**Background**

We make service machines for restaurants and sell them through catering-equipment dealers. The dealers' customers are short of floor staff and want something that draws guests in. They ask for a waiter robot: a human-like figure that follows a strip on the floor and carries dishes on a two-tier rack. We plan 200 a year. We assemble and paint in house. Around us are machine shops, foundries, sheet-metal, tube and welding shops, plastics formers, moulders and printers, rubber moulders, sewing shops and board assemblers.

**Goals**

- Carry 10 kg, 5 kg on each tier, on the trade's 440 × 340 mm trays.
- Let seated guests help themselves: both trays lie between 600 and 1,050 mm above the floor.
- Follow a magnetic strip 70 mm wide, laid as a loop and driven forwards only, and read 13.56 MHz cards at the tables.
- Cruise at 0.6 m/s, and stop for people and chairs ahead.
- Greet guests with a voice and a lit face.
- Run 8 hours on a charge, at 24 V and no more than 100 W at rated drive load.

**Constraints**

- Height up to 1,650 mm and width up to 650 mm. It turns on the spot within a 1.4 m circle.
- Empty mass up to 55 kg, so that two people can lift it.
- Indoor floors, level and without thresholds, but greasy, damp-mopped and up to 3 mm out of flat under the robot.
- A hand leaning on the front of the loaded rack with 150 N must not tip it over.
- If power fails at cruising speed, it stops within 0.5 m. The emergency stop follows ISO 13850 and doesn't rely on software.
- A dealer's fitter changes batteries, wheels or drives at the restaurant, with hand tools and the body left on.
- Dealers pay about 4,000 euros, so material and labour must stay under 1,500 euros.

The designer's answer:

**Ten kilograms held out in front**

I take 45 kg empty and 55 kg loaded, or 540 N. Two cases size the structure: 50 N on each tray, and the 150 N hand on the front rail.

Shelves inside the body would put the dishes over the wheels. But a 440 mm tray there leaves no room for a figure, and guests would have to reach across the base. So the rack lies on the forearms. The lower tier stands 70 mm further forward, which leaves that much of its tray open from above.

The payload's middle is then 351 mm ahead of the axle. I put the two batteries, 11.6 kg, low down and 138 mm behind it. With the empty robot's centre of gravity estimated at 9 mm ahead, the loaded one is at (45 × 9 + 10 × 351) / 55 = 71 mm.

The front castors stand as far out as they can while their wheels still swing inside the skirt. Ahead of them, two skids hang 5 mm above the floor and land when the robot pitches 3.5 degrees. About the skids' front edge, 240 mm ahead of the axle, the weight then has a lever of some 140 mm and the front rail 371 mm. It takes 540 × 140 / 371 = about 200 N to tip it there. At the rail's corner it goes over one castor and one skid. With these 72 and 19 mm from the middle, the levers would be 105 and 401 mm, and about 140 N would be enough. So the castors stand 100 mm and the skids 54 mm from the middle. The levers are then 122 and 346 mm, and it takes 540 × 122 / 346 = about 190 N. The castors stand further back for it, so the robot comes down on its skids sooner. With the front castors half swivelled, their wheels 190 mm ahead, 540 × 119 / 378 = 170 N is enough.

**Six wheels on a floor that isn't flat**

Two driven wheels with castors in front only would be cheapest. But with the weight 9 mm ahead of the axle, a backward push of 441 × 9 / 917 = 4 N at the upper tray would tip the empty robot. It needs castors at both ends. With six rigid wheels, a 3 mm dip would leave a driven wheel hanging.

So the chassis stands on four castors, and each driven wheel rides on a sprung swing arm. The spring gives 40 N at 122 mm from the pivot, and the wheel is at 62 mm: 79 N, or about 105 N with the drive's own weight, whatever the trays hold. The arm swings 5 degrees each way, 5.4 mm at the wheel. In a 3 mm dip the tyre still presses with about 76 N.

If the robot has been wheeled backwards, its rear castors point forward, and on them alone a push of 68 N or less at the upper tray would tip it when empty. So two more skids hang behind them, with their rear edge 224 mm behind the axle. I take the centre of gravity 450 mm up. The robot then lands on these skids at 3 degrees and stands 441 × 209 / 956 = 96 N. With the castors trailing it lands at 6 degrees and stands 441 × 184 / 995 = 82 N.

The drives need open bays, which leave the 4 mm chassis plate only a 28 mm spine in the middle. Four pillars and two steel decks above tie its halves together.

**Pull, speed and grip**

Rolling takes about 540 × 0.03 = 16 N, and a gentle start at 0.4 m/s² takes 22 N. A brushed 25 W motor with a 20:1 gearbox gives 1.47 N m, so two give 2 × 1.47 / 0.053 = 55 N on 106 mm wheels. At 150 rpm they run at 0.83 m/s. Brushless hub motors would be quieter, but the price doesn't allow them.

At rated pull the thrust, 45 mm below the pivot, takes 28 × 45 / 62 = 20 N off each tyre, so it needs a grip of 28 / 85 = 0.33, and about 0.5 in a dip. The tyres are oil-proof nitrile rubber, moulded on to turned aluminium wheels. Each axle runs in its own pair of 6201 bearings, and its slotted head takes the torque from the gearbox. At full bump the tyre presses with 157 N and the outer bearing carries 157 × 21 / 16 = 206 N, which is little for its size.

**Stopping with no power and no software**

When power drops, a relay on each driver board closes its motor through a 6.8 ohm resistor. At full speed the two resistors take 62 W, a drag of 62 / 0.83 = 75 N that falls with speed. From 0.6 m/s that gives 55 × 0.6 / 90 = 0.37 m. The geared armatures add up to 0.38 × (20 × 20 / 53)² = 22 kg, which makes it 0.51 m, but the 16 N of rolling drag brings it down to about 0.3 m. One contact of the stop button opens the drives' main relay, the other drops both brake relays. A second button on the back releases the brake while held, so that staff can wheel the robot away.

**Arms that carry, and arms that show**

A post from the chassis to the rack would have to come through the skirt. Instead a bent steel tube, 20 mm square with a 2 mm wall, runs inside each arm. It passes through both walls of a shoulder bar that is bolted into a four-tube mast. Dishes, rack and a hand in the middle of the rail put about 63 N m on each tube: 63,000 × 11.5 / 7,250 = 100 MPa. A hand at the rail's corner puts about 135 N m on the nearer tube, or 214 MPa, which would leave mild steel, with its yield of 235, little to spare. These tubes are therefore of S355, a little dearer, which gives a margin of 355 / 214 = 1.7. The arm shells carry nothing.

Four rubber buffers join arms and rack. The rack is welded from stainless tube with walls of 1 to 1.2 mm. If the rear posts alone held up the lower tier, the one nearer a hand at the corner would see about 130 MPa. Each tray rests on the front and rear rails, and its sunk floor leaves about 2 mm of play in front and behind.

**A skirt 750 mm tall, 200 times a year**

Injection moulds for shells this large can't be paid off at 200 a year, and hand-laid fibreglass takes too much labour. I use vacuum-formed ABS, 2 to 3.6 mm thick, trimmed on a router. The shells are split into halves that leave the tool without undercuts. Skirt, arms and helmet are bonded into closed bodies and painted. Chest and back stay separate and are screwed to the mast. Only the small ear pieces are injection moulded. Brackets, decks and swing arms are laser-cut steel, which needs no tooling of its own.

**Seeing and speaking**

The track sensor hangs 131 mm ahead of the axle with the card reader behind it, on an aluminium hanger that doesn't disturb the strip's field. Under the lower tier, two ultrasonic sensors look ahead and a third looks 65 degrees down at the floor before the skirt. A reflex sensor watches each tray. Two hearts of LED dots shine through the visor, and the speaker sits in the chest, tilted 25 degrees up towards the guests.

**A day on one charge**

Two 12 V, 22 Ah lead-acid batteries hold 528 Wh, which allows a mean of 66 W over 8 hours before losses. I expect 40 to 50 W. Lithium would save mass, but at the back that mass is useful, and lead costs less. At rated load the drives take 3 A and the main board 1 A, so 96 W.

One loom climbs inside the mast, and the rack's lead runs loose in the right arm. The motor leads hang in loops that follow the swing arms.

**Building and repairing it**

The chassis gets its castors, skids, floor sensors and drives, then batteries, decks and boards. The mast follows, and the skirt is lowered over it. Then come arms, torso, head and rack.

The skirt stays on for service. With the robot raised or laid down, castors, skids, wheels and whole drives come out below. Batteries, 181 mm wide, and boards come out through a rear doorway of 200 × 344 mm. Each battery unplugs at a panel behind the hatch.

**Check against the brief**

- Payload 10 kg: met for the arm tubes, 214 MPa against 355 with the hand as well; the buffers and the yoke's bolts have to be worked out, and the welds' fatigue life is to be tested.
- Trays: met, from 684 to 921 mm above the floor.
- Strip, cards, voice and face: provided, to be tested.
- Obstacles ahead: to be tested.
- Cruising at 0.6 m/s: met, 0.83 m/s at rated speed.
- 24 V and 100 W: 96 W from the rated currents, too close to call until they are measured. Eight hours: to be tested.
- Height and width: met, 1,497 and 558 mm.
- Turning circle: met, 1.23 m over the rack's corners.
- Mass: 45 kg estimated, though it may come nearer 49; to be weighed.
- Floor 3 mm out of flat: met for the driven wheels, with 5.4 mm of travel. The castors are rigid, so one may hang and let the robot rock, which has to be tried with full dishes. Grip on grease is to be tested; if the tyres slip, the springs must be stiffer.
- Hand of 150 N: met by calculation, with about 200 N in the middle of the front rail and 190 N at a corner, or 170 N with the front castors half swivelled.
- Stop within 0.5 m: about 0.3 m by calculation, to be tested.
- ISO 13850: laid out for it, to be assessed.
- Service: met by layout, to be timed.
- Price: not costed; material and labour have to be added up against the 1,500 euros before release. Lead batteries, brushed motors, formed shells and laser-cut sheet serve it.

Weak spots, all still open:

- Nothing looks sideways or back, though the rack's corners swing 617 mm out in a turn, so the safety of people beside it is missed. Two more ultrasonic sensors must watch the rack's sides and stop a turn; the junction box, whose five sockets are full, and its eight-core lead have to grow. Where the sensors hang, so that they see what both corners of a side will meet, has to be worked out.
- When empty, it stands a backward push of only about 80 N at the upper tray, even with its rear skids. The buyer has to say what push it must stand; more needs ballast low down.
- It has no holding brake, so it mustn't be parked on a ramp. If the buyer has ramps, the motors need holding brakes.
- The small castors climb only about 2 mm from a standstill. Floors with higher joints need larger ones.
- The wheel bearings have no separate seal against mop water; sealed ones, 6201-2RS, have to be ordered.

Not yet in the model that follows, and it holds up the release:


- The watch on the rack's sides.

design.py (build123d, millimetres) builds the pieces and their assembly, and ends with product, the parts list, where each made piece names the folder of its shop programs. Its other words: bodies: what moves as one, the first standing still; joins: how the copies of a body hold; joints: a tree, each at 0 in the pose drawn; holds_by: the pair that keeps a setting, or hand, or load; stops: copies that meet at the end of a range; couples: gears, screws, belts and cables; rolls: how it runs on the floor; springs: their two ends; cables: drawn only; order: each copy with the way it comes from, and how far; show: about six seconds of the product at work; along: threaded on before the wire is fixed; in_place: wound, tied or threaded where it sits; carries: the load of its use; yearly: how many are made in a year; spec: the ratings, loads, sizes and flows of such a product; drives: what moves each axis; tools: tool points with their payload; unit: two parts of one bought reducer or screw. Part 1 of 4:

FILE: design.py
"""Strip-following waiter robot with a two-tier rack. It faces -y; its left is +x."""
import math
from bisect import bisect
from functools import cache
from itertools import accumulate

from build123d import *


LOW = (Align.CENTER, Align.CENTER, Align.MIN)
HIGH = (Align.CENTER, Align.CENTER, Align.MAX)
UP, DOWN, FORE, AFT = (0, 0, 1), (0, 0, -1), (0, -1, 0), (0, 1, 0)
SIDES = (1, -1)  # left, right
CLEAR = {3: 3.4, 4: 4.5, 5: 5.5, 6: 6.6, 8: 9}  # clearance holes
PITCH = {3: 0.5, 4: 0.7, 5: 0.8, 6: 1, 8: 1.25}
CLINCH_HOLE = {3: 4.2, 5: 6.4, 6: 8.7}  # for self-clinching nuts and standoffs
WALL = 3
BOND, SEAM = 0.2, 0.19  # glue lines over a face and between edges; bonded shells are filled and painted as one
FRONT_EDGE, BACK_EDGE = Plane.XZ.offset(SEAM / 2), Plane.XZ.offset(-SEAM / 2)
BACKING_T, BACKING_W, BACKING_GAP = 10, 8, 0.08  # ribs that lie across the seams of helmet and torso

# Skirt
HEM_Z, HEM_R = 30, 268
BELL_Z, BELL_R, BELL_BLEND = 130, 280, 60
SKIRT_TOP_Z, SKIRT_TOP_R, SKIRT_WALL = 780, 110, 3.6
BAND_LEAN = math.atan2(BELL_R - HEM_R, BELL_Z - HEM_Z)
CONE_LEAN = math.atan2(BELL_R - SKIRT_TOP_R, SKIRT_TOP_Z - BELL_Z)
DOOR_W, DOOR_Z0, DOOR_Z1, DOOR_CORNER, HATCH_LAP = 200, 86, 430, 12, 18  # service hatch
HATCH_SCREWS = [(side * (DOOR_W + HATCH_LAP) / 2, z) for side in SIDES for z in (170, 400)]
VENT_Z, VENT_PITCH, VENT_HOLE = 600, 11, 4  # airs batteries and boards
BRACKET_TURNS, BRACKET_R = (60, 120, 200, 230, 310, 340), 252
BRACKET_T, BRACKET_W, BRACKET_H = 4, 24, 40
STRIP_Z, STRIP_L, STRIP_W, STRIP_SINK = 175, 560, (28, 20), 0.5  # backs the skirt's side seams

# Torso. Rows: height, half width, depth to the front, depth to the back, fullness in front, fullness behind
BODY_Y = -36
FIGURE = [(610, 159, 123, 196, 2, 3), (690, 139, 102, 175, 2, 3), (765, 122, 83, 157, 2, 3), (825, 122, 76, 126, 2.4, 3.4), (896, 135, 81, 94, 3.2, 4.6), (960, 139, 102, 92, 3.6, 5),
          (1012, 141, 116, 94, 3.8, 5), (1040, 154, 115, 95, 4.2, 5), (1078, 163, 104, 94, 4.2, 5), (1122, 162, 83, 88, 3.6, 4.2), (1150, 143, 75, 79, 2.8, 3), (1168, 104, 73, 74, 2.3, 2.3),
          (1182, 79, 73, 73, 2, 2), (1200, 73, 73, 73, 2, 2), (1235, 73, 73, 73, 2, 2)]
WAIST_Z, NECK_Z, TORSO_GAP = 765, 1204, 0.5  # chest and back are each screwed to the mast
SLEEVE_X, SLEEVE_Z, SLEEVE_R, SLEEVE_H, SLEEVE_TILT = 175, 1078, 77, 64, 25
ARMPIT_X, ARMPIT_Z, ARMPIT_R = 145, 1020, 8
CONSOLE_W, CONSOLE_H, CONSOLE_Z, CONSOLE_CORNER, CONSOLE_EDGE = 220, 232, 1022, 22, 6  # flat panel on the back
SCREEN_Z, SCREEN_BEZEL, SCREEN_BODY, SCREEN_HOLES = 1046, (196, 124, 6), (168, 96, 26), (182, 110)
BUTTON_Z, BUTTON_X = 945, 75
RELEASE_AT = (43, 960)  # the button that lets the brake go
STOP_HOLE, POWER_HOLE, CHARGE_HOLE, CONSOLE_HOLE = 22.3, 19.2, 16.2, 10
CUP_D, CUP_DEEP, CUP_SLOPE = 24, 14, math.radians(30)  # the chest's screws lie in cups under the apron
COLLAR_D, COLLAR_T, SHANK_D, SHANK_BORE = 18, 1.5, CONSOLE_HOLE - 0.1, 7  # steel bushes take the screws' force off the shells
BAFFLE_Y, BAFFLE_Z, BAFFLE_TILT, BAFFLE_D, BAFFLE_DEEP = -90, 1098, 25, 88, 16  # the speaker's flat seat in the chest, under the apron
GRILLE_PITCH, GRILLE_HOLE = 8, 6.5  # half of the cone's area is open
SPEAKER, SPEAKER_CORNER, SPEAKER_HOLES, SPEAKER_T, CONE_D, GASKET_T, GASKET_SQUEEZE = 66, 8, 53, 0.8, 56, 2, 0.6

# Clothes
CLOTH, APRON_W, APRON_Z, APRON_TILT, APRON_UP, APRON_DOWN = 1, 278, 800, 8, 375, 150
TIE_Z, TIE_W = 832, 16
SCARF = [(1134, 52, 62, 50, 2, 2), (1147, 82, 84, 72, 2, 2), (1158, 102, 93, 87, 2.2, 2.2), (1169, 108, 90, 88, 2.2, 2.2), (1179, 95, 91, 86, 2, 2), (1191, 86, 86, 84, 2, 2), (1206, 86, 88, 85, 2, 2)]  # shut in under the chin

# Head
HEAD_Z, CHIN = 1349, -143
HELMET = [(0, 148), (53, 139), (94, 116), (121, 80), (135, 38), (139, 0), (135, -46), (120, -92), (94, -133), (66, -160)]  # radius, height
VISOR_TOP, VISOR_CHEEK, VISOR_JAW, VISOR_CHIN, VISOR_CORNER, VISOR_GAP = (112, 53), (114, -24), (97, -86), -111, 4, 0.5
LINER_Y, LINER_CHIN, LINER_WALL, EYE_WINDOW = -48, -128, 2, (176, 72)  # mask and eye board come out through the window, and bare the head's screws
EAR_D, EAR_RISE, EAR_RING, EAR_WALL, EAR_SEAT = 72, 17, 50, 2.5, 137.2
EAR_SCREWS, EAR_BOSS, EAR_FLOOR = 32, 12, 5.5  # two screws under each cap lock the helmet against nodding
FRAME_T, FRAME_BEND, FRAME_X, FRAME_HOLE = 3, 4, 118, 7  # head frame
EYE_Z, EYE_X, EYE_DOT, EYE_BOARD, EYE_HOLES, EYE_POST = 1336, 40, 4.75, (160, 64), (146, 50), 25
EYE_GAP, FILTER_T, MASK_T, MASK, MASK_HOLE = 3, 2, 1, (172, 68), 3.6
HEART = (".XXX.XXX.", "XXXXXXXXX", "XXXXXXXXX", "XXXXXXXXX", ".XXXXXXX.", "..XXXXX..", "...XXX...", "....X....")
DOTS = [(side * EYE_X + (column - (len(line) - 1) / 2) * EYE_DOT, ((len(HEART) - 1) / 2 - row) * EYE_DOT)
        for side in SIDES for row, line in enumerate(HEART) for column in range(len(line))[::(-1) ** row] if line[column] == "X"]

# Arms. Rows of the inside: run along the arm, half width, half depth, lift off the axis
ARM_X, ARM_TOE, ARM_SLOPE, ARM_WALL = 193, 14, 10, 2.5
ARM_TOP_Z, ARM_RIB_Z, FOREARM_Z, ELBOW_R = 1075, 1043, 856, 50
ARM = [(0, 41.5, 41.5, 0), (80, 41.5, 41.5, 0), (185, 38.5, 38.5, 0), (255, 36, 36, 0), (330, 32.5, 32, 0), (380, 29.5, 29.5, 2), (420, 29.5, 29.5, 2),  # forearm and hand
       (470, 30, 23, 5), (530, 38, 21, 6), (570, 37, 19, 8), (602, 29, 14, 11), (619, 17, 9, 12), (625, 5, 3, 12)]
WRIST_RIB_U, RIB_T = 215, 4
BUFFER_U, BUFFER_D, BUFFER_H, BUFFER_STUD = (150, 360), 20, 20, 18  # from the shoulder along the forearm
SADDLE_W, SADDLE_Z, SADDLE_R = 32, (881, 877), 6

# Rack
RAIL, RAIL_WALL, RAIL_CORNER, TIER_W, TIER_D = 20, 1, 1.5, 480, 365
UPPER_Z, UPPER_Y, LOWER_Z, LOWER_Y = 917, -316, 693, -386  # top faces and middles
POST_L = UPPER_Z - RAIL - LOWER_Z
STRUT_D, STRUT_WALL, STRUT_FOOT, STRUT_LAP = 10, 1, 20, 20
STRUT_R, STRUT_X = POST_L - STRUT_FOOT - STRUT_D / 2, TIER_W / 2 - RAIL_CORNER - STRUT_D / 2
BEARER_H, BEARER_WALL, BEARER_CORNER, BEARER_KEY = 10, 1.2, 2, 12
KNOB_X, KNOB_D, KNOB_DROP = 124, 23, 21
KNOB_SCREWS, KNOB_FOOT, LOW_DIP = 40, 4, 65  # two screws set each sensor's aim; a third sensor's fan covers the floor from 50 ahead of the skirt, over its whole width
TRAY_SENSOR_X, JUNCTION_X, JUNCTION, JUNCTION_SCREWS, PORT_PITCH, PORT_L = (0, 60), -85, (100, 30, 20), 80, 18, 8
CLIP, CLIP_WALL, CLIP_Z = (11.2, 12, 7.2), 1.2, 5.5
TRAY_T, TRAY_RIM, TRAY_FLANGE, TRAY_CORNER, TRAY_DEEP, TRAY_BEAD, TRAY_BLEND = 0.6, (440, 340), 9, 34, 9, 4, 8  # 8.5 a side between the struts
DISH, DISH_PITCH, PLATE_D, DISH_H = (206, 146), (214, 154), 200, 20
RIVET_HOLE, RIVET_HEAD = 9, 1.5  # M6 rivet nuts

# Chassis
CHASSIS_Z, CHASSIS_T, CHASSIS_R = 70, 4, 260
CHASSIS_TOP = CHASSIS_Z + CHASSIS_T
FRONT_CASTOR, REAR_CASTOR = (100, -182), (138, 155)  # their wheels swing 8 inside the hem
CASTORS = [(side * x, y) for x, y in (FRONT_CASTOR, REAR_CASTOR) for side in SIDES]
CASTOR_D, CASTOR_W, CASTOR_TRAIL, CASTOR_PLATE, CASTOR_HOLES, CASTOR_T = 50, 20, 23, 60, 48, 2
CASTOR_BOLTS = [(x + i * CASTOR_HOLES / 2, y + k * CASTOR_HOLES / 2) for x, y in CASTORS for i in SIDES for k in SIDES]
SKIDS, SKID_D, SKID_GAP = [(side * x, y) for x, y in ((54, -232), (100, 216)) for side in SIDES], 30, 5  # they clear the floor, and land when the robot pitches 3 to 6 degrees; the rear ones' nuts lie beside the battery's way out
SKID_L, SKID_RAMP, SKID_SINK = CHASSIS_Z - SKID_GAP, (7, 5), (11, 15)
PILLAR_X, PIVOT_Y = 120, 62  # the rear pillars stand over the swing arms' pivots
PILLARS = [(side * PILLAR_X, y) for y in (-92, PIVOT_Y) for side in SIDES]
PILLAR_D, PILLAR_FLATS, FLATS_L, PILLAR_TAP, PILLAR_STUD, LOWER_PILLAR_L, UPPER_PILLAR_L = 16, 13, 12, 18, 15, 94, 126
MID_Z, MID_T = CHASSIS_TOP + LOWER_PILLAR_L, 2
TOP_Z, TOP_T = MID_Z + MID_T + UPPER_PILLAR_L, 3
MID_TOP, DECK_TOP = MID_Z + MID_T, TOP_Z + TOP_T
GROMMET_HOLE, GROMMET_BORE = 30, 24
MID_GROMMETS, TOP_GROMMETS, FLOOR_GROMMET = [(side * 62, -48) for side in SIDES], [*[(side * 112, 5) for side in SIDES], (0, BODY_Y)], (0, -112)
BATTERY, BATTERY_Y, BATTERY_POSTS, PAN_W = (181, 76, 167), (98, 178), (156, 22), 187
PAN_T, PAN_SCREWS, CLAMP_T, CLAMP_SCREWS = 2, [(side * 104, 92) for side in SIDES], 4, [(side * 18, 243) for side in SIDES]
CLAMP_W, CLAMP_GAP, CLAMP_SLOT, PAD, SIDE_PAD = 60, 4, 8, (56, 100, 6), (90, 18, 4)  # foam pads and the clamp's slots take batteries up to 2 over size
CLAMP_Y, CLAMP_END = BATTERY_Y[1] + BATTERY[1] / 2 + CLAMP_GAP, CLAMP_SCREWS[0][1] + 12
BATTERY_Z = CHASSIS_TOP + PAN_T
HANGER_Y, HANGER_L, HANGER_W, HANGER_DROP, HANGER_T = -106, 92, 80, 26, 2
HANGER_SCREWS = [(i * 30, HANGER_Y + k * (HANGER_L / 2 + 13)) for i in SIDES for k in SIDES]
TRACK_Y, TRACK, READER_Y, READER, SENSOR_HOLES = -131, (112, 24, 18), -90, (84, 52, 16), 60
PANEL_Y, PANEL_T, PANEL_SCREWS, FUSE_X, FUSE_Z = 148, 2, [(side * 48, 165) for side in SIDES], 20, 38
INLET_X, INLET, INLET_SCREWS, INLET_PINS, INLET_T = 46, (8.2, 15.7), 25, 7.2, 4  # XT60, one for each battery
RELAY_AT = (0, -62)
RESISTORS, RESISTOR, RESISTOR_HOLES, RESISTOR_FOOT, RESISTOR_LUGS = [(side * 66, -92) for side in SIDES], (49, 14, 15), (39.7, 21.4), 2, 68  # the deck is their heat sink
RESISTOR_SCREWS = [(x + end * RESISTOR_HOLES[0] / 2, y + end * RESISTOR_HOLES[1] / 2) for x, y in RESISTORS for end in SIDES]

# Drives. Stations are distances from the middle of the robot along the wheel's axis
WHEEL_D, WHEEL_W, TRACK_W, RIM_D = 106, 32, 420, 90
GROOVE_W, GROOVE_DEEP, GROOVE_PITCH = 3, 1.5, 16
AXLE_Z = WHEEL_D / 2
GEAR_X, GEAR_SQUARE, GEAR_L, GEAR_OFFSET, GEAR_PCD, GEAR_PILOT, GEAR_SHAFT, RATIO = 146, 80, 36, 15, 94, 34, 10, 20  # 80 mm frame gearbox
MOTOR_D, MOTOR_L, ENCODER_D, ENCODER_L = 60, 76, 38, 16
SWING_T, SWING_W, SWING_LEG, SWING_WEB_Y, SWING_RANGE = 4, 60, 32, 82, 5
PIVOT_Z, PIVOT_D, BUSH_D, BUSH_FLANGE = 45, 10, 16, 3
BLOCK = (SWING_W - 2 * SWING_T - 2 * BUSH_FLANGE - 0.8, 32, 37)
BLOCK_X = GEAR_X + SWING_T - SWING_W / 2
BLOCK_SCREWS, BLOCK_TAP, BLOCK_POCKET = [(i * 15, k * 9) for i in SIDES for k in SIDES], 14, (15, 9)
GUIDE_X, GUIDE_Y, GUIDE_D, GUIDE_L, GUIDE_TAP = 170, -60, 10, 50, 13
BUMPER_D, BUMPER_BORE, BUMP_L, DROOP_L = 18, 9.7, 17.5, 5.5
GUIDE_Z, NOSE_Z, NOSE_W, NOSE_L, NECK_H = CHASSIS_Z - GUIDE_L, 39, 30, 40, 30
SPRING_WIRE, SPRING_D, SPRING_COILS, SPRING_FREE = 1.8, 23, 4.5, 45  # 2.5 N/mm, 40 N as fitted
SPRING_Z = NOSE_Z + SWING_T / 2
SPRING_L = CHASSIS_Z - SPRING_Z
HOUSING_D, HOUSING_L, FLANGE_D, FLANGE_T, FLANGE_PCD, SPIGOT_L, SINK_D = 42, 64, 66, 8, 55, 3.8, 9.2
HOUSING_X = GEAR_X + SWING_T
BEARING_BORE, BEARING_D, BEARING_W, BEARING_X, SPACER_L, SPACER_D = 12, 32, 10, 184, 6, 17  # 6201
SEAT_D, JOURNAL_D = BEARING_D + 0.01, BEARING_BORE + 0.01  # H7 and m5: the outer rings slide in by hand
CIRCLIP_D, CIRCLIP_SLOT, THROAT_D = 33.7, 1.3, 27  # DIN 472 32 x 1.2
CIRCLIP_X = BEARING_X + 2 * BEARING_W + SPACER_L
HUB_X, HUB_L, HUB_D = CIRCLIP_X + SPACER_L, 14, 28
AXLE_X, AXLE_HEAD, AXLE_HEAD_L, AXLE_SOCKET, AXLE_TAP = 152, 22, 30, 28, 14
AXLE_L = HUB_X + HUB_L - 0.5 - AXLE_X
KEY, KEY_L, KEY_SEAT, KEY_HUB, KEY_X = 4, 10, 2.5, 1.8, HUB_X + HUB_L / 2 - 0.5  # DIN 6885
SLOT_L, SLOT_FLOOR, SEAT_PLAY, WHEEL_HOLE, WHEEL_PCD, RIM_T, SPACER_BORE = 26, 3, 0.03, 16, 54, 4, 12.2

# Mast and yoke
MAST_X, MAST_Y, MAST_TUBE, MAST_WALL, MAST_CORNER, FRONT_TOP, REAR_TOP = 40, 30.1, 20, 1.5, 2.5, 1368, 1140
FOOT, FOOT_BOLTS = (160, 128, 4), (136, 104)
MAST_Z = DECK_TOP + FOOT[2]
MAST_FACE = MAST_Y + MAST_TUBE / 2
BAR_L, BAR_D, BAR_H, BAR_WALL, BAR_CORNER, BAR_Z = 430, 40, 30, 2, 3, 1100
CAP_T, CAP_LAP, CAP_VENT = 3, 0.5, 4  # welded caps keep the bar's ends square
RUNG_Z = (540, 860)  # above them the uprights give, and the yoke's bolts draw them on to the bar
CRUSH_D, CRUSH_BORE, CRUSH_HOLE = 10, 7, 10.2  # welded in and ground flush wherever a bolt crosses a tube
WAIST_PLATE_Z, PLATE_T, LOOM_Y, LOOM_D, LOOM_PLATE_Z, TIE = 748, 2, -49, 20.4, (490, 820), (4.8, 1.3)
HEAD_SCREW_Z, CONSOLE_SCREW_Z, CONSOLE_POST, CHEST_SCREW_Z, CHEST_POSTS = (1316, 1356), (925, 1122), 60, (850, 1025), (20, 60)
CONSOLE_Y = MAST_FACE + RIVET_HEAD + CONSOLE_POST + COLLAR_T + WALL
CUPS = [(side * MAST_X, -(MAST_FACE + RIVET_HEAD + post + COLLAR_T + WALL), z) for z, post in zip(CHEST_SCREW_Z, CHEST_POSTS) for side in SIDES]
ARM_TUBE, ARM_TUBE_WALL, ARM_BEND, ARM_REACH = 20, 2, 60, 375
ARM_TUBE_Z = UPPER_Z - RAIL - BUFFER_H - ARM_TUBE / 2
ARM_TUBE_TOP, ARM_TUBE_PLAY = BAR_Z + BAR_H / 2 + 4, 0.2  # each tube passes right through the bar, and is welded to both its walls
BOSS_D, BOSS_HOLE = 12, 12.2  # welded through the arm tubes, for the buffers' studs

# Boards and the places of their keyed sockets
BOARD_T, BOARD_CORNER, BOARD_POST, SOCKET_H = 1.6, 3, 10, 7
MAIN_BOARD, MAIN_HOLES, MAIN_Y = (160, 96), (148, 84), 86
DRIVER_BOARD, DRIVER_HOLES, DRIVER_AT = (88, 60), (78, 50), [(side * 60, 8) for side in SIDES]  # reached through the hatch
DRIVER_POSTS = [(x + i * DRIVER_HOLES[0] / 2, y + k * DRIVER_HOLES[1] / 2) for x, y in DRIVER_AT for i in SIDES for k in SIDES]
MAIN_SOCKETS = {"rack": (-55, -40), "screen": (-33, -40), "charger": (-16, -40), "eyes": (-2, -40), "stop": (12, -40), "speaker": (24, -40), "button": (38, -40), "supply": (53, -40),
                "left driver": (72, -18), "reader": (72, 4), "track": (72, 22), "right driver": (-72, -18), "relay": (-72, 4)}
DRIVER_SOCKETS = {"supply": (-28, 22), "motor": (-8, -23), "encoder": (24, -24), "signals": (18, 24), "brake": (32, -3)}
EYE_SOCKET, POWER_WIRE = (0, -10), 2.6  # 1.25 mm2


def blend(rows, s):
    """The row at the share s of the way through the rows, on curves that never overshoot them."""
    run, slopes = trend(tuple(rows))
    k = min(max(bisect(run, s * run[-1]) - 1, 0), len(run) - 2)
    h = run[k + 1] - run[k]
    t = (s * run[-1] - run[k]) / h
    return [(1 + 2 * t) * (1 - t) ** 2 * a + t * (1 - t) ** 2 * h * p + t * t * (3 - 2 * t) * b + t * t * (t - 1) * h * q for a, b, p, q in zip(rows[k], rows[k + 1], slopes[k], slopes[k + 1])]


@cache
def trend(rows):
    """The distance run at each row, and the slope of each size there."""
    steps = [math.hypot(b[0] - a[0], max(abs(v - u) for u, v in zip(a[1:4], b[1:4]))) for a, b in zip(rows, rows[1:])]
    rates = [[(v - u) / h for u, v in zip(a, b)] for a, b, h in zip(rows, rows[1:], steps)]
    return [0, *accumulate(steps)], [rates[0], *([2 * p * q / (p + q) if p * q > 0 else 0 for p, q in zip(a, b)] for a, b in zip(rates, rates[1:])), rates[-1]]


def upright_spot(row, turn):
    """A point on a level section of the torso or the scarf."""
    z, wide, front, back, full_front, full_back = row
    depth, full = (back, full_back) if math.sin(turn) > 0 else (-front, full_front)
    return Vector(wide * math.cos(turn), depth * math.sqrt(1 - abs(math.cos(turn)) ** full), z)


def arm_spot(row, turn):
    """A point on a section of the arm, whose axis slopes forward, turns at the elbow and runs on level."""
    run, wide, deep, lift = row
    slope = math.radians(ARM_SLOPE)
    top = ARM_TOP_Z + 10
    straight = (top - FOREARM_Z) / math.cos(slope) - ELBOW_R * math.tan(math.pi / 4 - slope / 2)
    way = min(slope + max(run - straight, 0) / ELBOW_R, math.pi / 2)
    reach = (ARM_RIB_Z - top) * math.tan(slope) + min(run, straight) * math.sin(slope) + ELBOW_R * (math.cos(slope) - math.cos(way)) + max(run - straight - ELBOW_R * (math.pi / 2 - slope), 0)
    z = top - min(run, straight) * math.cos(slope) - ELBOW_R * (math.sin(way) - math.sin(slope))
    across = lift + deep * math.sin(turn)
    return Vector(wide * math.cos(turn), -reach - across * math.cos(way), z + across * math.sin(way))


def skin(rows, out=0.0, spot=upright_spot, rings=40, spots=32):
    """A smooth solid through the rows, or the one that lies a wall's thickness outside or inside it."""
    sections = []
    for i in range(rings):
        before, row, after = (blend(rows, i / (rings - 1) + step) for step in (-0.004, 0, 0.004))
        turns = [2 * math.pi * (k + 0.5) / spots for k in range(spots)]
        normals = [(spot(row, t + 0.02) - spot(row, t - 0.02)).cross(spot(after, t) - spot(before, t)).normalized() for t in turns]
        points = [spot(row, t) + n * out for t, n in zip(turns, normals)]
        if i in (0, rings - 1):  # the ends are flat
            axis = (spot(row, 0) - spot(row, math.pi)).cross(spot(row, 1) - spot(row, -1)).normalized()
            level = sum(p.dot(axis) for p in points) / spots
            points = [p + axis * (level - p.dot(axis)) for p in points]
        sections.append(Wire([Edge.make_spline(points, periodic=True, parameters=list(range(spots + 1)))]))
    return Solid.make_loft(sections)


def bent(points, thickness, radius=None):
    """The section of bent sheet whose middle runs through the points."""
    with BuildSketch(mode=Mode.PRIVATE) as strip:
        with BuildLine():
            FilletPolyline(*points, radius=(radius or thickness) + thickness / 2)
        trace(line_width=thickness)
    return strip.sketch


def turned(*outline):
    """A solid of revolution about z from points (radius, height)."""
    with BuildPart(mode=Mode.PRIVATE) as part:
        with BuildSketch(Plane.XZ):
            with BuildLine():
                Polyline(*outline, close=True)
            make_face()
        revolve(axis=Axis.Z)
    return part.part


def ring(bore, outside, length, edge=0.0):
    """A plain ring that stands on z = 0."""
    with BuildPart(mode=Mode.PRIVATE) as part:
        Cylinder(outside / 2, length, align=LOW)
        Cylinder(bore / 2, length, align=LOW, mode=Mode.SUBTRACT)
        if edge:
            chamfer(part.edges().filter_by(GeomType.CIRCLE), edge)
    return part.part


def backing(body, rays):
    """A rib across the seam at y = 0, drawn lying flat. Its edge follows the body anticlockwise, where the rays (x, z, degrees) leave it."""
    axes = [Axis((x, -BACKING_T / 2, z), Vector(1, 0, 0).rotate(Axis.Y, -turn)) for x, z, turn in rays]
    hits = [max((hit for hit, normal in body.find_intersection_points(axis)), key=axis.direction.dot) - axis.direction * BACKING_GAP for axis in axes]
    with BuildPart(mode=Mode.PRIVATE) as rib:
        with BuildSketch():
            with BuildLine():
                edge = Spline(*[(hit.X, hit.Z) for hit in hits])
                back = Spline(*[edge @ (k / 12) + (edge % (k / 12)).rotate(Axis.Z, 90) * BACKING_W for k in range(13)])
                for end in (0, 1):
                    Line(edge @ end, back @ end)
            make_face()
        extrude(amount=BACKING_T / 2, both=True)
    return rib.part


def box_section(wide, high, wall, corner):
    """The section of rectangular tube."""
    with BuildSketch(mode=Mode.PRIVATE) as section:
        RectangleRounded(wide, high, corner)
        RectangleRounded(wide - 2 * wall, high - 2 * wall, corner - wall, mode=Mode.SUBTRACT)
    return section.sketch


def facing(point, way):
    """A place whose z points the given way."""
    return Location(Plane(point, x_dir=(0, 1, 0) if abs(way[0]) > 0.9 else Vector(1, 0, 0) - Vector(way) * way[0], z_dir=way))


def pair(middle, apart):
    return [middle + side * apart / 2 for side in SIDES]


def grid(sizes, x=0, y=0):
    """The four corners of a hole pattern."""
    return [(x + i * sizes[0] / 2, y + k * sizes[1] / 2) for i in SIDES for k in SIDES]


def honeycomb(pitch, rings):
    """Holes in so many hexagons round a middle one."""
    return [(pitch * (i + k / 2), pitch * k * math.sqrt(3) / 2) for k in range(-rings, rings + 1) for i in range(-rings, rings + 1) if abs(i + k) <= rings]


def polar(radius, degrees):
    return radius * math.cos(math.radians(degrees)), radius * math.sin(math.radians(degrees))


# ---------------------------------------------------------------- skirt

def cone_r(z):
    return BELL_R - (z - BELL_Z) * math.tan(CONE_LEAN)


def on_skirt(x, z, out=0.0):
    """The place on the back of the cone, with z along its normal."""
    y = math.sqrt(cone_r(z) ** 2 - x * x)
    normal = Vector(x, y, cone_r(z) * math.tan(CONE_LEAN)).normalized()
    return facing(Vector(x, y, z) + normal * out, tuple(normal))


@cache
def skirt_body(out, past=0):
    """The bell, so far outside the skirt's face, and running past its ends."""
    band, cone = out / math.cos(BAND_LEAN), out / math.cos(CONE_LEAN)
    rise = (cone - band) / (math.tan(BAND_LEAN) + math.tan(CONE_LEAN))
    hem = (HEM_R + band - past * math.tan(BAND_LEAN), HEM_Z - past)
    top = (cone_r(SKIRT_TOP_Z + past) + cone, SKIRT_TOP_Z + past)
    with BuildPart() as bell:
        with BuildSketch(Plane.XZ):
            with BuildLine():
                FilletPolyline(hem, (cone_r(BELL_Z + rise) + cone, BELL_Z + rise), top, radius=BELL_BLEND + out)
                Polyline(top, (0, top[1]), (0, hem[1]), hem)
            make_face()
        revolve(axis=Axis.Z)
    return bell.part


def door_outline():
    with BuildSketch() as door:
        with Locations((0, (DOOR_Z0 + DOOR_Z1) / 2)):
            RectangleRounded(DOOR_W, DOOR_Z1 - DOOR_Z0, DOOR_CORNER)
    return door.sketch


VENTS = [on_skirt(0, VENT_Z) * Pos(spot) for spot in honeycomb(VENT_PITCH, 2)]


def make_skirt_front():
    with BuildPart() as shell:
        add(skirt_body(0))
        add(skirt_body(-SKIRT_WALL, 10), mode=Mode.SUBTRACT)
        split(bisect_by=FRONT_EDGE)
    return shell.part


def make_skirt_back():
    with BuildPart() as shell:
        add(skirt_body(0))
        add(skirt_body(-SKIRT_WALL, 10), mode=Mode.SUBTRACT)
        split(bisect_by=BACK_EDGE, keep=Keep.BOTTOM)
        with BuildSketch(Plane.XZ):
            add(door_outline())
        extrude(amount=-BELL_R - 5, mode=Mode.SUBTRACT)
        with Locations(*[on_skirt(x, z) for x, z in HATCH_SCREWS]):
            Cylinder(2.5, 12, mode=Mode.SUBTRACT)  # for M4 inserts
        with Locations(*VENTS):
            Cylinder(VENT_HOLE / 2, 16, mode=Mode.SUBTRACT)
    return shell.part


def make_hatch():
    with BuildPart() as hatch:
        add(skirt_body(BOND + WALL))
        add(skirt_body(BOND, 10), mode=Mode.SUBTRACT)
        with Locations((0, 0, (DOOR_Z0 + DOOR_Z1) / 2)):
            Box(DOOR_W + 2 * HATCH_LAP, 2 * BELL_R, DOOR_Z1 - DOOR_Z0 + 2 * HATCH_LAP, align=(Align.CENTER, Align.MIN, Align.CENTER), mode=Mode.INTERSECT)
        with Locations(*[on_skirt(x, z) for x, z in HATCH_SCREWS]):
            Cylinder(CLEAR[4] / 2, 12, mode=Mode.SUBTRACT)
    return hatch.part


def make_skirt_bracket():
    """Its origin is its screw on the chassis plate; the leg leans with the skirt's band."""
    inside = HEM_R + (CHASSIS_TOP + BRACKET_T / 2 - HEM_Z) * math.tan(BAND_LEAN) - SKIRT_WALL / math.cos(BAND_LEAN)
    knee = math.sqrt(inside ** 2 - (BRACKET_W / 2) ** 2) - BRACKET_R - BRACKET_T / 2 - 0.05
    with BuildPart() as bracket:
        with BuildSketch(Plane.XZ):
            add(bent([(-8, BRACKET_T / 2), (knee, BRACKET_T / 2), (knee + BRACKET_H * math.tan(BAND_LEAN), BRACKET_T / 2 + BRACKET_H)], BRACKET_T))
        extrude(amount=BRACKET_W / 2, both=True)
        Cylinder(4 / 2, 12, mode=Mode.SUBTRACT)  # M4
    return bracket.part


def make_seam_strip():
    """Bonded behind a side seam, half on each shell. Its wide end is y = 0."""
    with BuildPart() as strip:
        with BuildSketch():
            Polygon((-STRIP_W[0] / 2, 0), (STRIP_W[0] / 2, 0), (STRIP_W[1] / 2, STRIP_L), (-STRIP_W[1] / 2, STRIP_L), align=None)
        extrude(amount=WALL)
    return strip.part


# ---------------------------------------------------------------- torso and clothes

BAFFLE_WAY = (0, *polar(1, 180 - BAFFLE_TILT))  # toward the guests' heads
BAFFLE = facing((0, BAFFLE_Y, BAFFLE_Z), BAFFLE_WAY)
SPEAKER_SCREWS = grid((SPEAKER_HOLES, SPEAKER_HOLES))
BAFFLE_HOLES = {GRILLE_HOLE: honeycomb(GRILLE_PITCH, 3), CLEAR[3]: SPEAKER_SCREWS}


@cache
def figure(out):
    return skin(FIGURE, out)


@cache
def torso_body(out):
    """Trunk, neck, both puffed sleeves, the panel on the back, and the cups and the speaker's seat in the chest."""
    with BuildPart() as sleeve:
        with BuildSketch(Plane.XZ):
            Ellipse(SLEEVE_R + out, SLEEVE_H + out)
            split(bisect_by=Plane.YZ)
        revolve(axis=Axis.Z)
    with BuildPart() as console:
        for y, flare in ((CONSOLE_Y + out, 0), (34 + out, 8)):
            with BuildSketch(Plane.XZ.offset(-y)):
                with Locations((0, CONSOLE_Z)):
                    RectangleRounded(CONSOLE_W + 2 * (out + flare), CONSOLE_H + 2 * (out + flare), CONSOLE_CORNER + out + flare)
        loft(ruled=True)
        fillet(console.faces().sort_by(Axis.Y)[-1].edges(), CONSOLE_EDGE + out)
    with BuildPart() as torso:
        add(figure(out))
        for side in SIDES:
            add(Location((side * SLEEVE_X, 0, SLEEVE_Z), (0, -side * SLEEVE_TILT, 90 + side * 90)) * sleeve.part)
        add(console.part)
        floor = CUP_D / 2 - out * math.tan(CUP_SLOPE / 2)
        with Locations(*[facing((x, y - out, z), FORE) for x, y, z in CUPS]):
            Cone(floor, floor + CUP_DEEP / math.tan(CUP_SLOPE), CUP_DEEP, align=LOW, mode=Mode.SUBTRACT)
        seat = BAFFLE_D / 2 - out * math.tan(math.pi / 8)  # its side slopes at 45 degrees
        with Locations(BAFFLE * Pos(0, 0, out)):
            Cone(seat, seat + BAFFLE_DEEP, BAFFLE_DEEP, align=LOW, mode=Mode.SUBTRACT)
    return torso.part


def cuff_outline():
    """What is trimmed off below the left sleeve."""
    far = SLEEVE_X + SLEEVE_R + 20
    with BuildSketch() as cuff:
        Polygon((ARMPIT_X, ARMPIT_Z - 30), (far, ARMPIT_Z - 30), (far, ARMPIT_Z + (far - ARMPIT_X) * math.tan(math.radians(SLEEVE_TILT))), (ARMPIT_X, ARMPIT_Z), align=None)
        fillet(cuff.vertices().group_by(Axis.X)[0].sort_by(Axis.Y)[-1], ARMPIT_R)
    return cuff.sketch


@cache
def torso_shell():
    with BuildPart() as shell:
        add(torso_body(0))
        with Locations((0, 0, WAIST_Z)):
            Box(600, 600, NECK_Z - WAIST_Z, align=LOW, mode=Mode.INTERSECT)
        add(torso_body(-WALL), mode=Mode.SUBTRACT)
        with BuildSketch(Plane.XZ):
            add(cuff_outline())
            mirror(about=Plane.YZ)
        extrude(amount=100, both=True, mode=Mode.SUBTRACT)
    return shell.part


def make_torso_front():
    with BuildPart() as shell:
        add(torso_shell())
        split(bisect_by=Plane.XZ.offset(TORSO_GAP / 2))
        with Locations(*[facing(cup, FORE) for cup in CUPS]):
            Cylinder(CONSOLE_HOLE / 2, 3 * WALL, mode=Mode.SUBTRACT)
        with BuildSketch(Plane(BAFFLE)):
            for d, places in BAFFLE_HOLES.items():
                with Locations(*places):
                    Circle(d / 2)
        extrude(amount=WALL + 1, both=True, mode=Mode.SUBTRACT)
    return shell.part


def make_flank_rib():
    """Bonded in the chest."""
    return backing(figure(-WALL), [(0, z, 0) for z in range(WAIST_Z + 25, ARMPIT_Z - 20, 12)])


def make_sleeve_rib():
    """The same, over the shoulder."""
    return backing(torso_body(-WALL), [(SLEEVE_X, SLEEVE_Z, turn) for turn in range(10, 101, 10)])


def make_torso_bush():
    """Its collar lies behind the shell at z = 0, and its shank is as long as the shell is thick."""
    return turned((SHANK_BORE / 2, -COLLAR_T), (COLLAR_D / 2, -COLLAR_T), (COLLAR_D / 2, 0), (SHANK_D / 2, 0), (SHANK_D / 2, WALL - 0.3), (SHANK_D / 2 - 0.3, WALL), (SHANK_BORE / 2, WALL))


CONSOLE_HOLES = {STOP_HOLE: [(0, BUTTON_Z)], POWER_HOLE: [(BUTTON_X, BUTTON_Z), RELEASE_AT], CHARGE_HOLE: [(-BUTTON_X, BUTTON_Z)],
                 CONSOLE_HOLE: [(side * MAST_X, z) for side in SIDES for z in CONSOLE_SCREW_Z], 4: grid(SCREEN_HOLES, 0, SCREEN_Z)}  # 4 for M3 inserts


def screen_outline():
    with BuildSketch() as window:
        with Locations((0, SCREEN_Z)):
            RectangleRounded(SCREEN_BODY[0] + 1, SCREEN_BODY[1] + 1, 4)
    return window.sketch


def make_torso_back():
    with BuildPart() as shell:
        add(torso_shell())
        split(bisect_by=Plane.XZ.offset(-TORSO_GAP / 2), keep=Keep.BOTTOM)
        with BuildSketch(Plane.XZ.offset(-CONSOLE_Y)):
            add(screen_outline())
            for d, places in CONSOLE_HOLES.items():
                with Locations(*places):
                    Circle(d / 2)
        extrude(amount=WALL + 1, both=True, mode=Mode.SUBTRACT)
    return shell.part


APRON_PLACE = Location((0, 0, APRON_Z), (APRON_TILT, 0, 0))


def make_apron():
    with BuildPart() as apron:
        add(APRON_PLACE.inverse() * figure(BOND + CLOTH))
        with Locations((0, 0, -APRON_DOWN)):
            Box(APRON_W, 200, APRON_DOWN + APRON_UP, align=(Align.CENTER, Align.MAX, Align.MIN), mode=Mode.INTERSECT)
        add(APRON_PLACE.inverse() * figure(BOND), mode=Mode.SUBTRACT)
    return apron.part


@cache
def dressed():
    """The torso with the apron over its front, on which tie and scarf lie."""
    with BuildPart() as body:
        add(figure(2 * BOND + CLOTH))
        split(bisect_by=Plane.XZ)
        add(figure(BOND))
    return body.part


def make_apron_tie():
    """Cotton tape round the waist"""
    with BuildPart() as tie:
        add(figure(2 * (BOND + CLOTH)))
        with Locations((0, 0, TIE_Z)):
            Box(400, 400, TIE_W, mode=Mode.INTERSECT)
        add(dressed(), mode=Mode.SUBTRACT)
    return tie.part


def make_scarf():
    with BuildPart() as scarf:
        add(skin(SCARF, rings=24, spots=20))
        add(dressed(), mode=Mode.SUBTRACT)
    return scarf.part


# ---------------------------------------------------------------- arms

@cache
def arm_body(out):
    return skin(ARM, out, arm_spot, rings=64, spots=16)


def saddle_outlines():
    """Notches in the top of forearm and hand, through which the buffers are screwed in and out."""
    with BuildSketch() as saddles:
        for u, z in zip(BUFFER_U, SADDLE_Z):
            with Locations((-u, z + 15)):
                RectangleRounded(SADDLE_W, 30, SADDLE_R)
    return saddles.sketch


@cache
def arm_shell():
    with BuildPart() as shell:
        add(arm_body(ARM_WALL))
        split(bisect_by=Plane.XY.offset(ARM_TOP_Z), keep=Keep.BOTTOM)
        add(arm_body(0), mode=Mode.SUBTRACT)
        with BuildSketch(Plane.YZ):
            add(saddle_outlines())
        extrude(amount=60, both=True, mode=Mode.SUBTRACT)
    return shell.part


def make_arm_half(side):
    """The half toward +x or toward -x; each serves on both arms."""
    with BuildPart() as half:
        add(arm_shell())
        split(bisect_by=Plane.YZ.offset(side * SEAM / 2), keep=Keep.TOP if side > 0 else Keep.BOTTOM)
    return half.part


def make_arm_rib(row, tube):
    """A disc that slips sideways over the arm's tube, which lies so far off its middle."""
    with BuildPart() as rib:
        with BuildSketch():
            Circle(ARM[row][1] - 0.15)
            with Locations((0, tube - ARM_TUBE / 2 - 0.1)):
                Rectangle(ARM_TUBE + 0.2, 80, align=(Align.CENTER, Align.MIN), mode=Mode.SUBTRACT)
        extrude(amount=RIB_T)
    return rib.part


def make_upper_rib():
    return make_arm_rib(0, 0)


def make_wrist_rib():
    return make_arm_rib(5, ARM_TUBE_Z - FOREARM_Z - ARM[5][3])


def make_arm_tube():
    """Its origin is its upper end, above the shoulder bar."""
    drop = ARM_TUBE_TOP - ARM_TUBE_Z
    with BuildPart() as tube:
        with BuildLine(Plane.YZ) as path:
            FilletPolyline((0, 0), (0, -drop), (-ARM_REACH, -drop), radius=ARM_BEND)
        with BuildSketch():
            add(box_section(ARM_TUBE, ARM_TUBE, ARM_TUBE_WALL, BAR_CORNER))
        sweep(path=path.line)
        with Locations(*[(0, -u, -drop) for u in BUFFER_U]):
            Cylinder(BOSS_HOLE / 2, 2 * ARM_TUBE, mode=Mode.SUBTRACT)
    return tube.part


def make_buffer_boss():
    """Tapped M6 right through, welded into the arm tube and ground flush."""
    return ring(6, BOSS_D, ARM_TUBE)


# ---------------------------------------------------------------- head

@cache
def helmet_body(out):
    base = Edge.make_spline([Vector(*p) for p in HELMET], [Vector(1, 0), Vector(-1, -0.8)])
    points = [base @ (k / 16) + (base % (k / 16)).rotate(Axis.Z, 90) * out for k in range(17)]
    with BuildPart() as helmet:
        with BuildSketch(Plane.XZ):
            with BuildLine():
                Spline(*points, tangents=[base % 0, base % 1])
                Polyline(points[-1], (0, points[-1].Y), points[0])
            make_face()
        revolve(axis=Axis.Z)
    return helmet.part


def visor_outline(play=0.0):
    top, cheek, jaw = VISOR_TOP, VISOR_CHEEK, VISOR_JAW
    with BuildSketch() as window:
        with BuildLine():
            Line((-top[0], top[1]), top)
            ThreePointArc((-jaw[0], jaw[1]), (0, VISOR_CHIN), jaw)
            for side in SIDES:
                ThreePointArc(*[(side * x, z) for x, z in (top, cheek, jaw)])
        make_face()
        fillet(window.vertices().group_by(Axis.Y)[0], 5 * VISOR_CORNER)
        fillet(window.vertices().group_by(Axis.Y)[-1], VISOR_CORNER)
        if play:
            offset(amount=-play)
    return window.sketch


def make_helmet_half(edge, keep):
    with BuildPart() as half:
        add(helmet_body(0))
        add(helmet_body(-WALL), mode=Mode.SUBTRACT)
        split(bisect_by=Plane.XY.offset(CHIN))
        split(bisect_by=edge, keep=keep)
        with GridLocations(1, EAR_SCREWS, 1, 2):
            Cylinder(EAR_BOSS / 2, 400, rotation=(0, 90, 0), mode=Mode.SUBTRACT)
    return half.part


def make_helmet_front():
    with BuildPart() as face:
        add(make_helmet_half(FRONT_EDGE, Keep.TOP))
        with BuildSketch(Plane.XZ):
            add(visor_outline())
        extrude(amount=200, mode=Mode.SUBTRACT)
    return face.part


def make_helmet_back():
    return make_helmet_half(BACK_EDGE, Keep.BOTTOM)


def make_crown_rib():
    """Backs the helmet's seam from ear to ear."""
    return backing(helmet_body(-WALL), [(0, 0, turn) for turn in range(10, 171, 8)])


def make_jaw_rib():
    """Backs the helmet's seam below an ear."""
    return backing(helmet_body(-WALL), [(0, 0, turn) for turn in range(-54, -9, 4)])


def make_visor():
    with BuildPart() as visor:
        with BuildSketch(Plane.XZ):
            add(visor_outline(VISOR_GAP))
        extrude(amount=200)
        add(helmet_body(0), mode=Mode.INTERSECT)
        add(helmet_body(-WALL), mode=Mode.SUBTRACT)
    return visor.part


def eye_outline():
    with BuildSketch() as window:
        with Locations((0, EYE_Z - HEAD_Z)):
            RectangleRounded(*EYE_WINDOW, 8)
    return window.sketch


def make_face_liner():
    """Lies behind the visor and round it, and makes its rebate."""
    with BuildPart() as liner:
        add(helmet_body(-WALL - BOND))
        split(bisect_by=Plane.XZ.offset(-LINER_Y))
        split(bisect_by=Plane.XY.offset(LINER_CHIN))
        add(helmet_body(-WALL - BOND - LINER_WALL), mode=Mode.SUBTRACT)
        with BuildSketch(Plane.XZ):
            add(eye_outline())
        extrude(amount=200, mode=Mode.SUBTRACT)
    return liner.part


def make_eye_filter():
    """Opal red sheet, which spreads each LED's light over its dot."""
    with BuildPart() as sheet:
        with BuildSketch():
            RectangleRounded(*EYE_BOARD, BOARD_CORNER)
            with Locations(*grid(EYE_HOLES)):
                Circle(CLEAR[3] / 2, mode=Mode.SUBTRACT)
        extrude(amount=FILTER_T)
    return sheet.part


def make_eye_mask():
    """Black sheet with a hole for each dot of the two hearts."""
    with BuildPart() as mask:
        with BuildSketch():
            RectangleRounded(*MASK, 8)
            with Locations(*grid(EYE_HOLES)):
                Circle(CLEAR[3] / 2, mode=Mode.SUBTRACT)
            with Locations(*DOTS):
                Circle(MASK_HOLE / 2, mode=Mode.SUBTRACT)
        extrude(amount=MASK_T)
    return mask.part


EAR_STEM = EAR_SEAT - FRAME_X
EAR_CROWN = HELMET[5][0] + EAR_RISE - EAR_SEAT - EAR_FLOOR


def make_ear_ring():
    """Its rim stands on z = 0. Two bosses, pass through the helmet, one through each half, and are screwed to the head frame."""
    rim, knob, boss, under = EAR_D / 2, EAR_RING / 2, EAR_BOSS / 2, EAR_FLOOR - EAR_WALL
    with BuildPart() as ear:
        with BuildSketch(Plane.XZ):
            with BuildLine():
                Polyline((0, under), (0, EAR_FLOOR), (knob, EAR_FLOOR), (knob + 0.2, 9.6), (knob + 1, 10.5))
                RadiusArc((knob + 1, 10.5), (rim, 2), 18)
                Polyline((rim, 2), (rim, 0), (rim - EAR_WALL, 0), (rim - EAR_WALL - 0.1, 1.2))
                RadiusArc((rim - EAR_WALL - 0.1, 1.2), (knob + EAR_WALL + 0.2, 6.4), -15.5)
                Polyline((knob + EAR_WALL + 0.2, 6.4), (knob + EAR_WALL, under), (0, under))
            make_face()
        revolve(axis=Axis.Z)
        with Locations(*[(x, 0, under) for x in pair(0, EAR_SCREWS)]):
            Cone(boss - 0.5, boss - 0.1, EAR_STEM + under, align=HIGH)
        with Locations(*[(x, 0, EAR_FLOOR) for x in pair(0, EAR_SCREWS)]):
            Cone(CLEAR[5] / 2 + 0.3, CLEAR[5] / 2, EAR_STEM + EAR_FLOOR, align=HIGH, mode=Mode.SUBTRACT)
    return ear.part


def make_ear_cap():
    """The dome in the middle of an ear, which covers its screws. Its foot stands on z = 0."""
    foot, edge = EAR_RING / 2 - 0.2, (EAR_RING / 2 - 1, 6)
    inside = (edge[0] - EAR_WALL + 0.3, 4.3)
    with BuildPart() as cap:
        with BuildSketch(Plane.XZ):
            with BuildLine():
                TangentArc((0, EAR_CROWN), edge, tangent=(1, 0))
                Polyline(edge, (foot, 1.5), (foot, 0), (foot - EAR_WALL, 0), inside)
                TangentArc((0, EAR_CROWN - EAR_WALL), inside, tangent=(1, 0))
                Line((0, EAR_CROWN - EAR_WALL), (0, EAR_CROWN))
            make_face()
        revolve(axis=Axis.Z)
    return cap.part


FRAME_Y = -MAST_FACE - RIVET_HEAD


def make_head_frame():
    """Its origin is the middle of the head."""
    y, x = FRAME_Y - FRAME_T / 2, FRAME_X - FRAME_T / 2
    eye, end = EYE_Z - HEAD_Z, EAR_SCREWS / 2 + 10
    with BuildPart() as frame:
        with BuildSketch():
            add(bent([(-x, end), (-x, y), (x, y), (x, end)], FRAME_T, FRAME_BEND))
        extrude(amount=15, both=True)
        with BuildSketch(Plane.XZ.offset(-FRAME_Y)):
            with Locations((0, eye)):
                RectangleRounded(EYE_HOLES[0] + 16, EYE_HOLES[1] + 16, 5)
        extrude(amount=FRAME_T)
        with BuildSketch(Plane.XZ):
            with Locations(*[(side * MAST_X, z - HEAD_Z) for side in SIDES for z in HEAD_SCREW_Z]):
                Circle(FRAME_HOLE / 2)
            with Locations(*grid(EYE_HOLES, 0, eye)):
                Circle(3 / 2)  # M3
            with Locations((EYE_SOCKET[0], eye + EYE_SOCKET[1])):
                RectangleRounded(36, 26, 6)  # for the eye board's plug
        extrude(amount=100, mode=Mode.SUBTRACT)
        with GridLocations(1, EAR_SCREWS, 1, 2):
            Cylinder(CLINCH_HOLE[5] / 2, 400, rotation=(0, 90, 0), mode=Mode.SUBTRACT)  # for the nuts of the ears' screws
    return frame.part


# ---------------------------------------------------------------- rack

def make_rail(length, nuts=()):
    """Along x, mitred at both ends, long on its -y side, with holes for rivet nuts underneath."""
    with BuildPart() as rail:
        with BuildSketch(Plane.YZ):
            add(box_section(RAIL, RAIL, RAIL_WALL, RAIL_CORNER))
        extrude(amount=length / 2, both=True)
        for side in SIDES:
            split(bisect_by=Plane((side * (length - RAIL) / 2, 0, 0), z_dir=(-side, -1, 0)))
        for x in nuts:
            with Locations((x, 0, -RAIL / 2)):
                Cylinder(RIVET_HOLE / 2, 6, mode=Mode.SUBTRACT)
    return rail.part


def make_front_rail():
    return make_rail(TIER_W)


KNOB_NUTS = [x for side in SIDES for x in pair(side * KNOB_X, KNOB_SCREWS)]
SENSOR_NUTS = [*pair(0, KNOB_SCREWS), *pair(JUNCTION_X, JUNCTION_SCREWS), TRAY_SENSOR_X[1]]


def make_knob_rail():
    return make_rail(TIER_W, KNOB_NUTS)


def make_sensor_rail():
    """The lower tier's rear rail, which is turned end for end."""
    return make_rail(TIER_W, [-x for x in SENSOR_NUTS])


def make_rear_rail():
    return make_rail(TIER_W, TRAY_SENSOR_X[:1])

def make_side_rail():
    return make_rail(TIER_D)


def make_rack_post():
    with BuildPart() as post:
        with BuildSketch():
            add(box_section(RAIL, RAIL, RAIL_WALL, RAIL_CORNER))
        extrude(amount=POST_L)
    return post.part


def make_strut():
    """Stands on the lower tier's corner and bows back to lie under the upper tier."""
    with BuildPart() as strut:
        with BuildLine(Plane.YZ) as path:
            FilletPolyline((0, 0), (0, STRUT_FOOT + STRUT_R), (STRUT_R + STRUT_LAP, STRUT_FOOT + STRUT_R), radius=STRUT_R)
        with BuildSketch():
            Circle(STRUT_D / 2)
            Circle(STRUT_D / 2 - STRUT_WALL, mode=Mode.SUBTRACT)
        sweep(path=path.line)
    return strut.part


def buffer_at(side, k):
    return side * (ARM_X - BUFFER_U[k] * math.sin(math.radians(ARM_TOE))), BODY_Y - BUFFER_U[k] * math.cos(math.radians(ARM_TOE))


def make_bearer(k):
    """Crosses the upper tier over a pair of buffers."""
    with BuildPart() as bearer:
        with BuildSketch(Plane.YZ):
            add(box_section(RAIL, BEARER_H, BEARER_WALL, BEARER_CORNER))
        extrude(amount=TIER_W / 2 - RAIL, both=True)
        with Locations(*[(buffer_at(side, k)[0], 0) for side in SIDES]):
            Cylinder(CLEAR[6] / 2, BEARER_H, align=HIGH, mode=Mode.SUBTRACT)
            Cylinder(BEARER_KEY / 2, BEARER_H, align=LOW, mode=Mode.SUBTRACT)
    return bearer.part


def pan(wide, deep, corner, high, flare, wall):
    """A shallow vessel whose floor's underside is z = 0; the sizes are those of its mouth."""
    with BuildPart(mode=Mode.PRIVATE) as vessel:
        for less, mode in ((0, Mode.ADD), (wall, Mode.SUBTRACT)):
            for z, inward in ((less, flare + less), (high, 1.5 * less)):
                with BuildSketch(Plane.XY.offset(z)):
                    RectangleRounded(wide - 2 * inward, deep - 2 * inward, corner - inward)
            loft(ruled=True, mode=mode)
    return vessel.part


def make_tray():
    """The underside of its flange is z = 0."""
    mouth = [size - 2 * TRAY_FLANGE for size in TRAY_RIM]
    with BuildPart() as tray:
        with Locations((0, 0, -TRAY_DEEP)):
            add(pan(*mouth, TRAY_CORNER - TRAY_FLANGE, TRAY_DEEP + TRAY_T, 7, TRAY_T))
        for level, radius in ((1, TRAY_BLEND), (0, TRAY_BLEND + TRAY_T)):  # the floor blends into the wall
            fillet(tray.faces().filter_by(Plane.XY).sort_by(Axis.Z)[level].edges(), radius)
        with BuildSketch():
            RectangleRounded(*TRAY_RIM, TRAY_CORNER)
            RectangleRounded(mouth[0] - 2 * TRAY_T, mouth[1] - 2 * TRAY_T, TRAY_CORNER - TRAY_FLANGE - TRAY_T, mode=Mode.SUBTRACT)
        extrude(amount=TRAY_T)
        with BuildSketch():  # rolled rim
            RectangleRounded(*TRAY_RIM, TRAY_CORNER)
            RectangleRounded(TRAY_RIM[0] - 2 * TRAY_BEAD, TRAY_RIM[1] - 2 * TRAY_BEAD, TRAY_CORNER - TRAY_BEAD, mode=Mode.SUBTRACT)
        extrude(amount=TRAY_BEAD)
        fillet(tray.edges().group_by(Axis.Z)[-1], 0.45 * TRAY_BEAD)
    return tray.part


def make_platter():
    return pan(*DISH, 26, DISH_H, 20, 2.5)


def make_plate():
    return turned((0, 0), (PLATE_D / 2 - 34, 0), (PLATE_D / 2, DISH_H - 3), (PLATE_D / 2 - 1, DISH_H), (PLATE_D / 2 - 35, 3), (0, 3))


def make_obstacle_sensor(dip=0):
    """Hangs by a foot with two holes, whose top is z = 0. It looks along -y, and so many degrees down."""
    aim = Location((0, 0, -KNOB_DROP), (90 + dip, 0, 0))
    with BuildPart() as pod:
        with Locations(aim):
            Cylinder(KNOB_D / 2, 24)
        fillet(pod.edges().filter_by(GeomType.CIRCLE), 2.5)
        with Locations(aim * Pos(0, 0, 12)):
            Cylinder(7.5, 1.6, mode=Mode.SUBTRACT)  # the transducer's face
        Cylinder(5.5, KNOB_DROP - 4, align=HIGH)
        with BuildSketch():
            SlotCenterToCenter(KNOB_SCREWS, 14)
            with GridLocations(KNOB_SCREWS, 1, 2, 1):
                Circle(CLEAR[6] / 2, mode=Mode.SUBTRACT)
        extrude(amount=-KNOB_FOOT)
    return pod.part


def make_junction_box():
    """Its top is z = 0. Five keyed M8 sockets look along -y, and the M12 socket of the rack's lead along -x."""
    with BuildPart() as box:
        Box(*JUNCTION, align=HIGH)
        fillet(box.edges().filter_by(Axis.Z), 3)
        with Locations(*[facing((k * PORT_PITCH, -JUNCTION[1] / 2, -JUNCTION[2] / 2), FORE) for k in range(-2, 3)]):
            Cylinder(8 / 2, PORT_L, align=LOW)
        with Locations(facing((-JUNCTION[0] / 2, 0, -JUNCTION[2] / 2), (-1, 0, 0))):
            Cylinder(12 / 2, PORT_L, align=LOW)
        with GridLocations(JUNCTION_SCREWS, 1, 2, 1):
            Cylinder(CLEAR[6] / 2, JUNCTION[2], align=HIGH, mode=Mode.SUBTRACT)
    return box.part


def make_cable_clip():
    """Sticks on at z = 0."""
    with BuildPart() as clip:
        Box(*CLIP, align=LOW)
        with Locations((0, 0, CLIP_WALL)):
            Box(CLIP[0] - 2 * CLIP_WALL, CLIP[1], CLIP[2] - 2 * CLIP_WALL, align=LOW, mode=Mode.SUBTRACT)
            Box(CLIP[0], CLIP[1], 2, align=(Align.MIN, Align.CENTER, Align.MIN), mode=Mode.SUBTRACT)
    return clip.part


def make_tray_sensor():
    """Screwed under a rear rail at its origin."""
    with BuildPart() as sensor:
        with Locations((0, -11, 0)):
            Box(18, 38, 10, align=HIGH)
        fillet(sensor.edges().filter_by(Axis.Z), 2)
        Cylinder(CLEAR[6] / 2, 30, mode=Mode.SUBTRACT)
        with Locations((-4, -23), (4, -23)):
            Cylinder(2.5, 2, align=LOW)
    return sensor.part


# ---------------------------------------------------------------- chassis

def blind_hole(d, depth):
    """A tapped hole down from z = 0, with the drill's run-on and point."""
    core, drilled = (d - PITCH[d]) / 2, depth + 3 * PITCH[d]
    return turned((0, 0), (d / 2, 0), (d / 2, -depth), (core, -depth), (core, -drilled), (0, -drilled - core * math.tan(math.radians(20))))


def make_chassis_plate():
    """Each drive's bay is open to the side, so that its wheel slides off and the whole drive drops out."""
    slot, tip = pair(GEAR_X + SWING_T / 2, 3 * SWING_T), GUIDE_Y - NOSE_W / 2 - 8
    with BuildSketch() as bays:  # round motor, gearbox, the swing arm's neck and the wheel
        Polygon((14, -36), (96, -36), (96, -47), (slot[1], -47), (slot[1], tip), (slot[0], tip), (slot[0], -47), (188, -47), (188, -59), (CHASSIS_R + 10, -59), (CHASSIS_R + 10, 59),
                (slot[1], 59), (slot[1], 44.5), (96, 44.5), (96, 36), (14, 36), align=None)
        mirror(about=Plane.YZ)
    with BuildPart() as plate:
        with BuildSketch() as flat:
            Circle(CHASSIS_R)
            add(bays.sketch, mode=Mode.SUBTRACT)
            fillet(flat.vertices(), 4)
            holes = {CLINCH_HOLE[6]: CASTOR_BOLTS + SKIDS, CLEAR[6]: [(side * BLOCK_X + x, PIVOT_Y + y) for side in SIDES for x, y in BLOCK_SCREWS] + [(side * GUIDE_X, GUIDE_Y) for side in SIDES],
                     CLEAR[8]: PILLARS, CLEAR[4]: [polar(BRACKET_R, a) for a in BRACKET_TURNS], 4: PAN_SCREWS + CLAMP_SCREWS + HANGER_SCREWS, GROMMET_HOLE: [FLOOR_GROMMET]}
            for d, places in holes.items():
                with Locations(*places):
                    Circle(d / 2, mode=Mode.SUBTRACT)
        extrude(amount=CHASSIS_T)
    return plate.part


def make_skid():
    """Its foot is z = 0, with a ramp all round that rides over a mat's edge. Its screw goes in from below."""
    outside, sink, bore = SKID_D / 2, SKID_SINK[0] / 2, CLEAR[6] / 2
    return turned((sink, 0), (outside - SKID_RAMP[0], 0), (outside, SKID_RAMP[1]), (outside, SKID_L), (bore, SKID_L), (bore, SKID_SINK[1]), (sink, SKID_SINK[1]))


def make_middle_deck():
    half = [(100, 44), (100, 78), (138, 78), (138, -108), (40, -138)]
    with BuildPart() as deck:
        with BuildSketch() as flat:
            Polygon(*[(-x, y) for x, y in half], *half[::-1], align=None)
            fillet(flat.vertices(), 8)
            holes = {CLEAR[8]: PILLARS, GROMMET_HOLE: [*MID_GROMMETS, FLOOR_GROMMET], CLINCH_HOLE[3]: DRIVER_POSTS + RESISTOR_SCREWS, CLEAR[4]: [RELAY_AT]}
            for d, places in holes.items():
                with Locations(*places):
                    Circle(d / 2, mode=Mode.SUBTRACT)
        extrude(amount=MID_T)
    return deck.part


def make_top_deck():
    half = [(62, 176), (90, 136), (138, 82), (138, -110)]
    with BuildPart() as deck:
        with BuildSketch() as flat:
            Polygon(*[(-x, y) for x, y in half], *half[::-1], align=None)
            fillet(flat.vertices(), 10)
            with Locations((0, MAIN_Y)):
                RectangleRounded(MAIN_HOLES[0] - 24, MAIN_HOLES[1] - 14, 10, mode=Mode.SUBTRACT)  # air for the main board
            holes = {CLEAR[8]: PILLARS, CLEAR[6]: grid(FOOT_BOLTS, 0, BODY_Y), GROMMET_HOLE: TOP_GROMMETS, 3: grid(MAIN_HOLES, 0, MAIN_Y), CLEAR[4]: PANEL_SCREWS}
            for d, places in holes.items():
                with Locations(*places):
                    Circle(d / 2, mode=Mode.SUBTRACT)
        extrude(amount=TOP_T)
    return deck.part
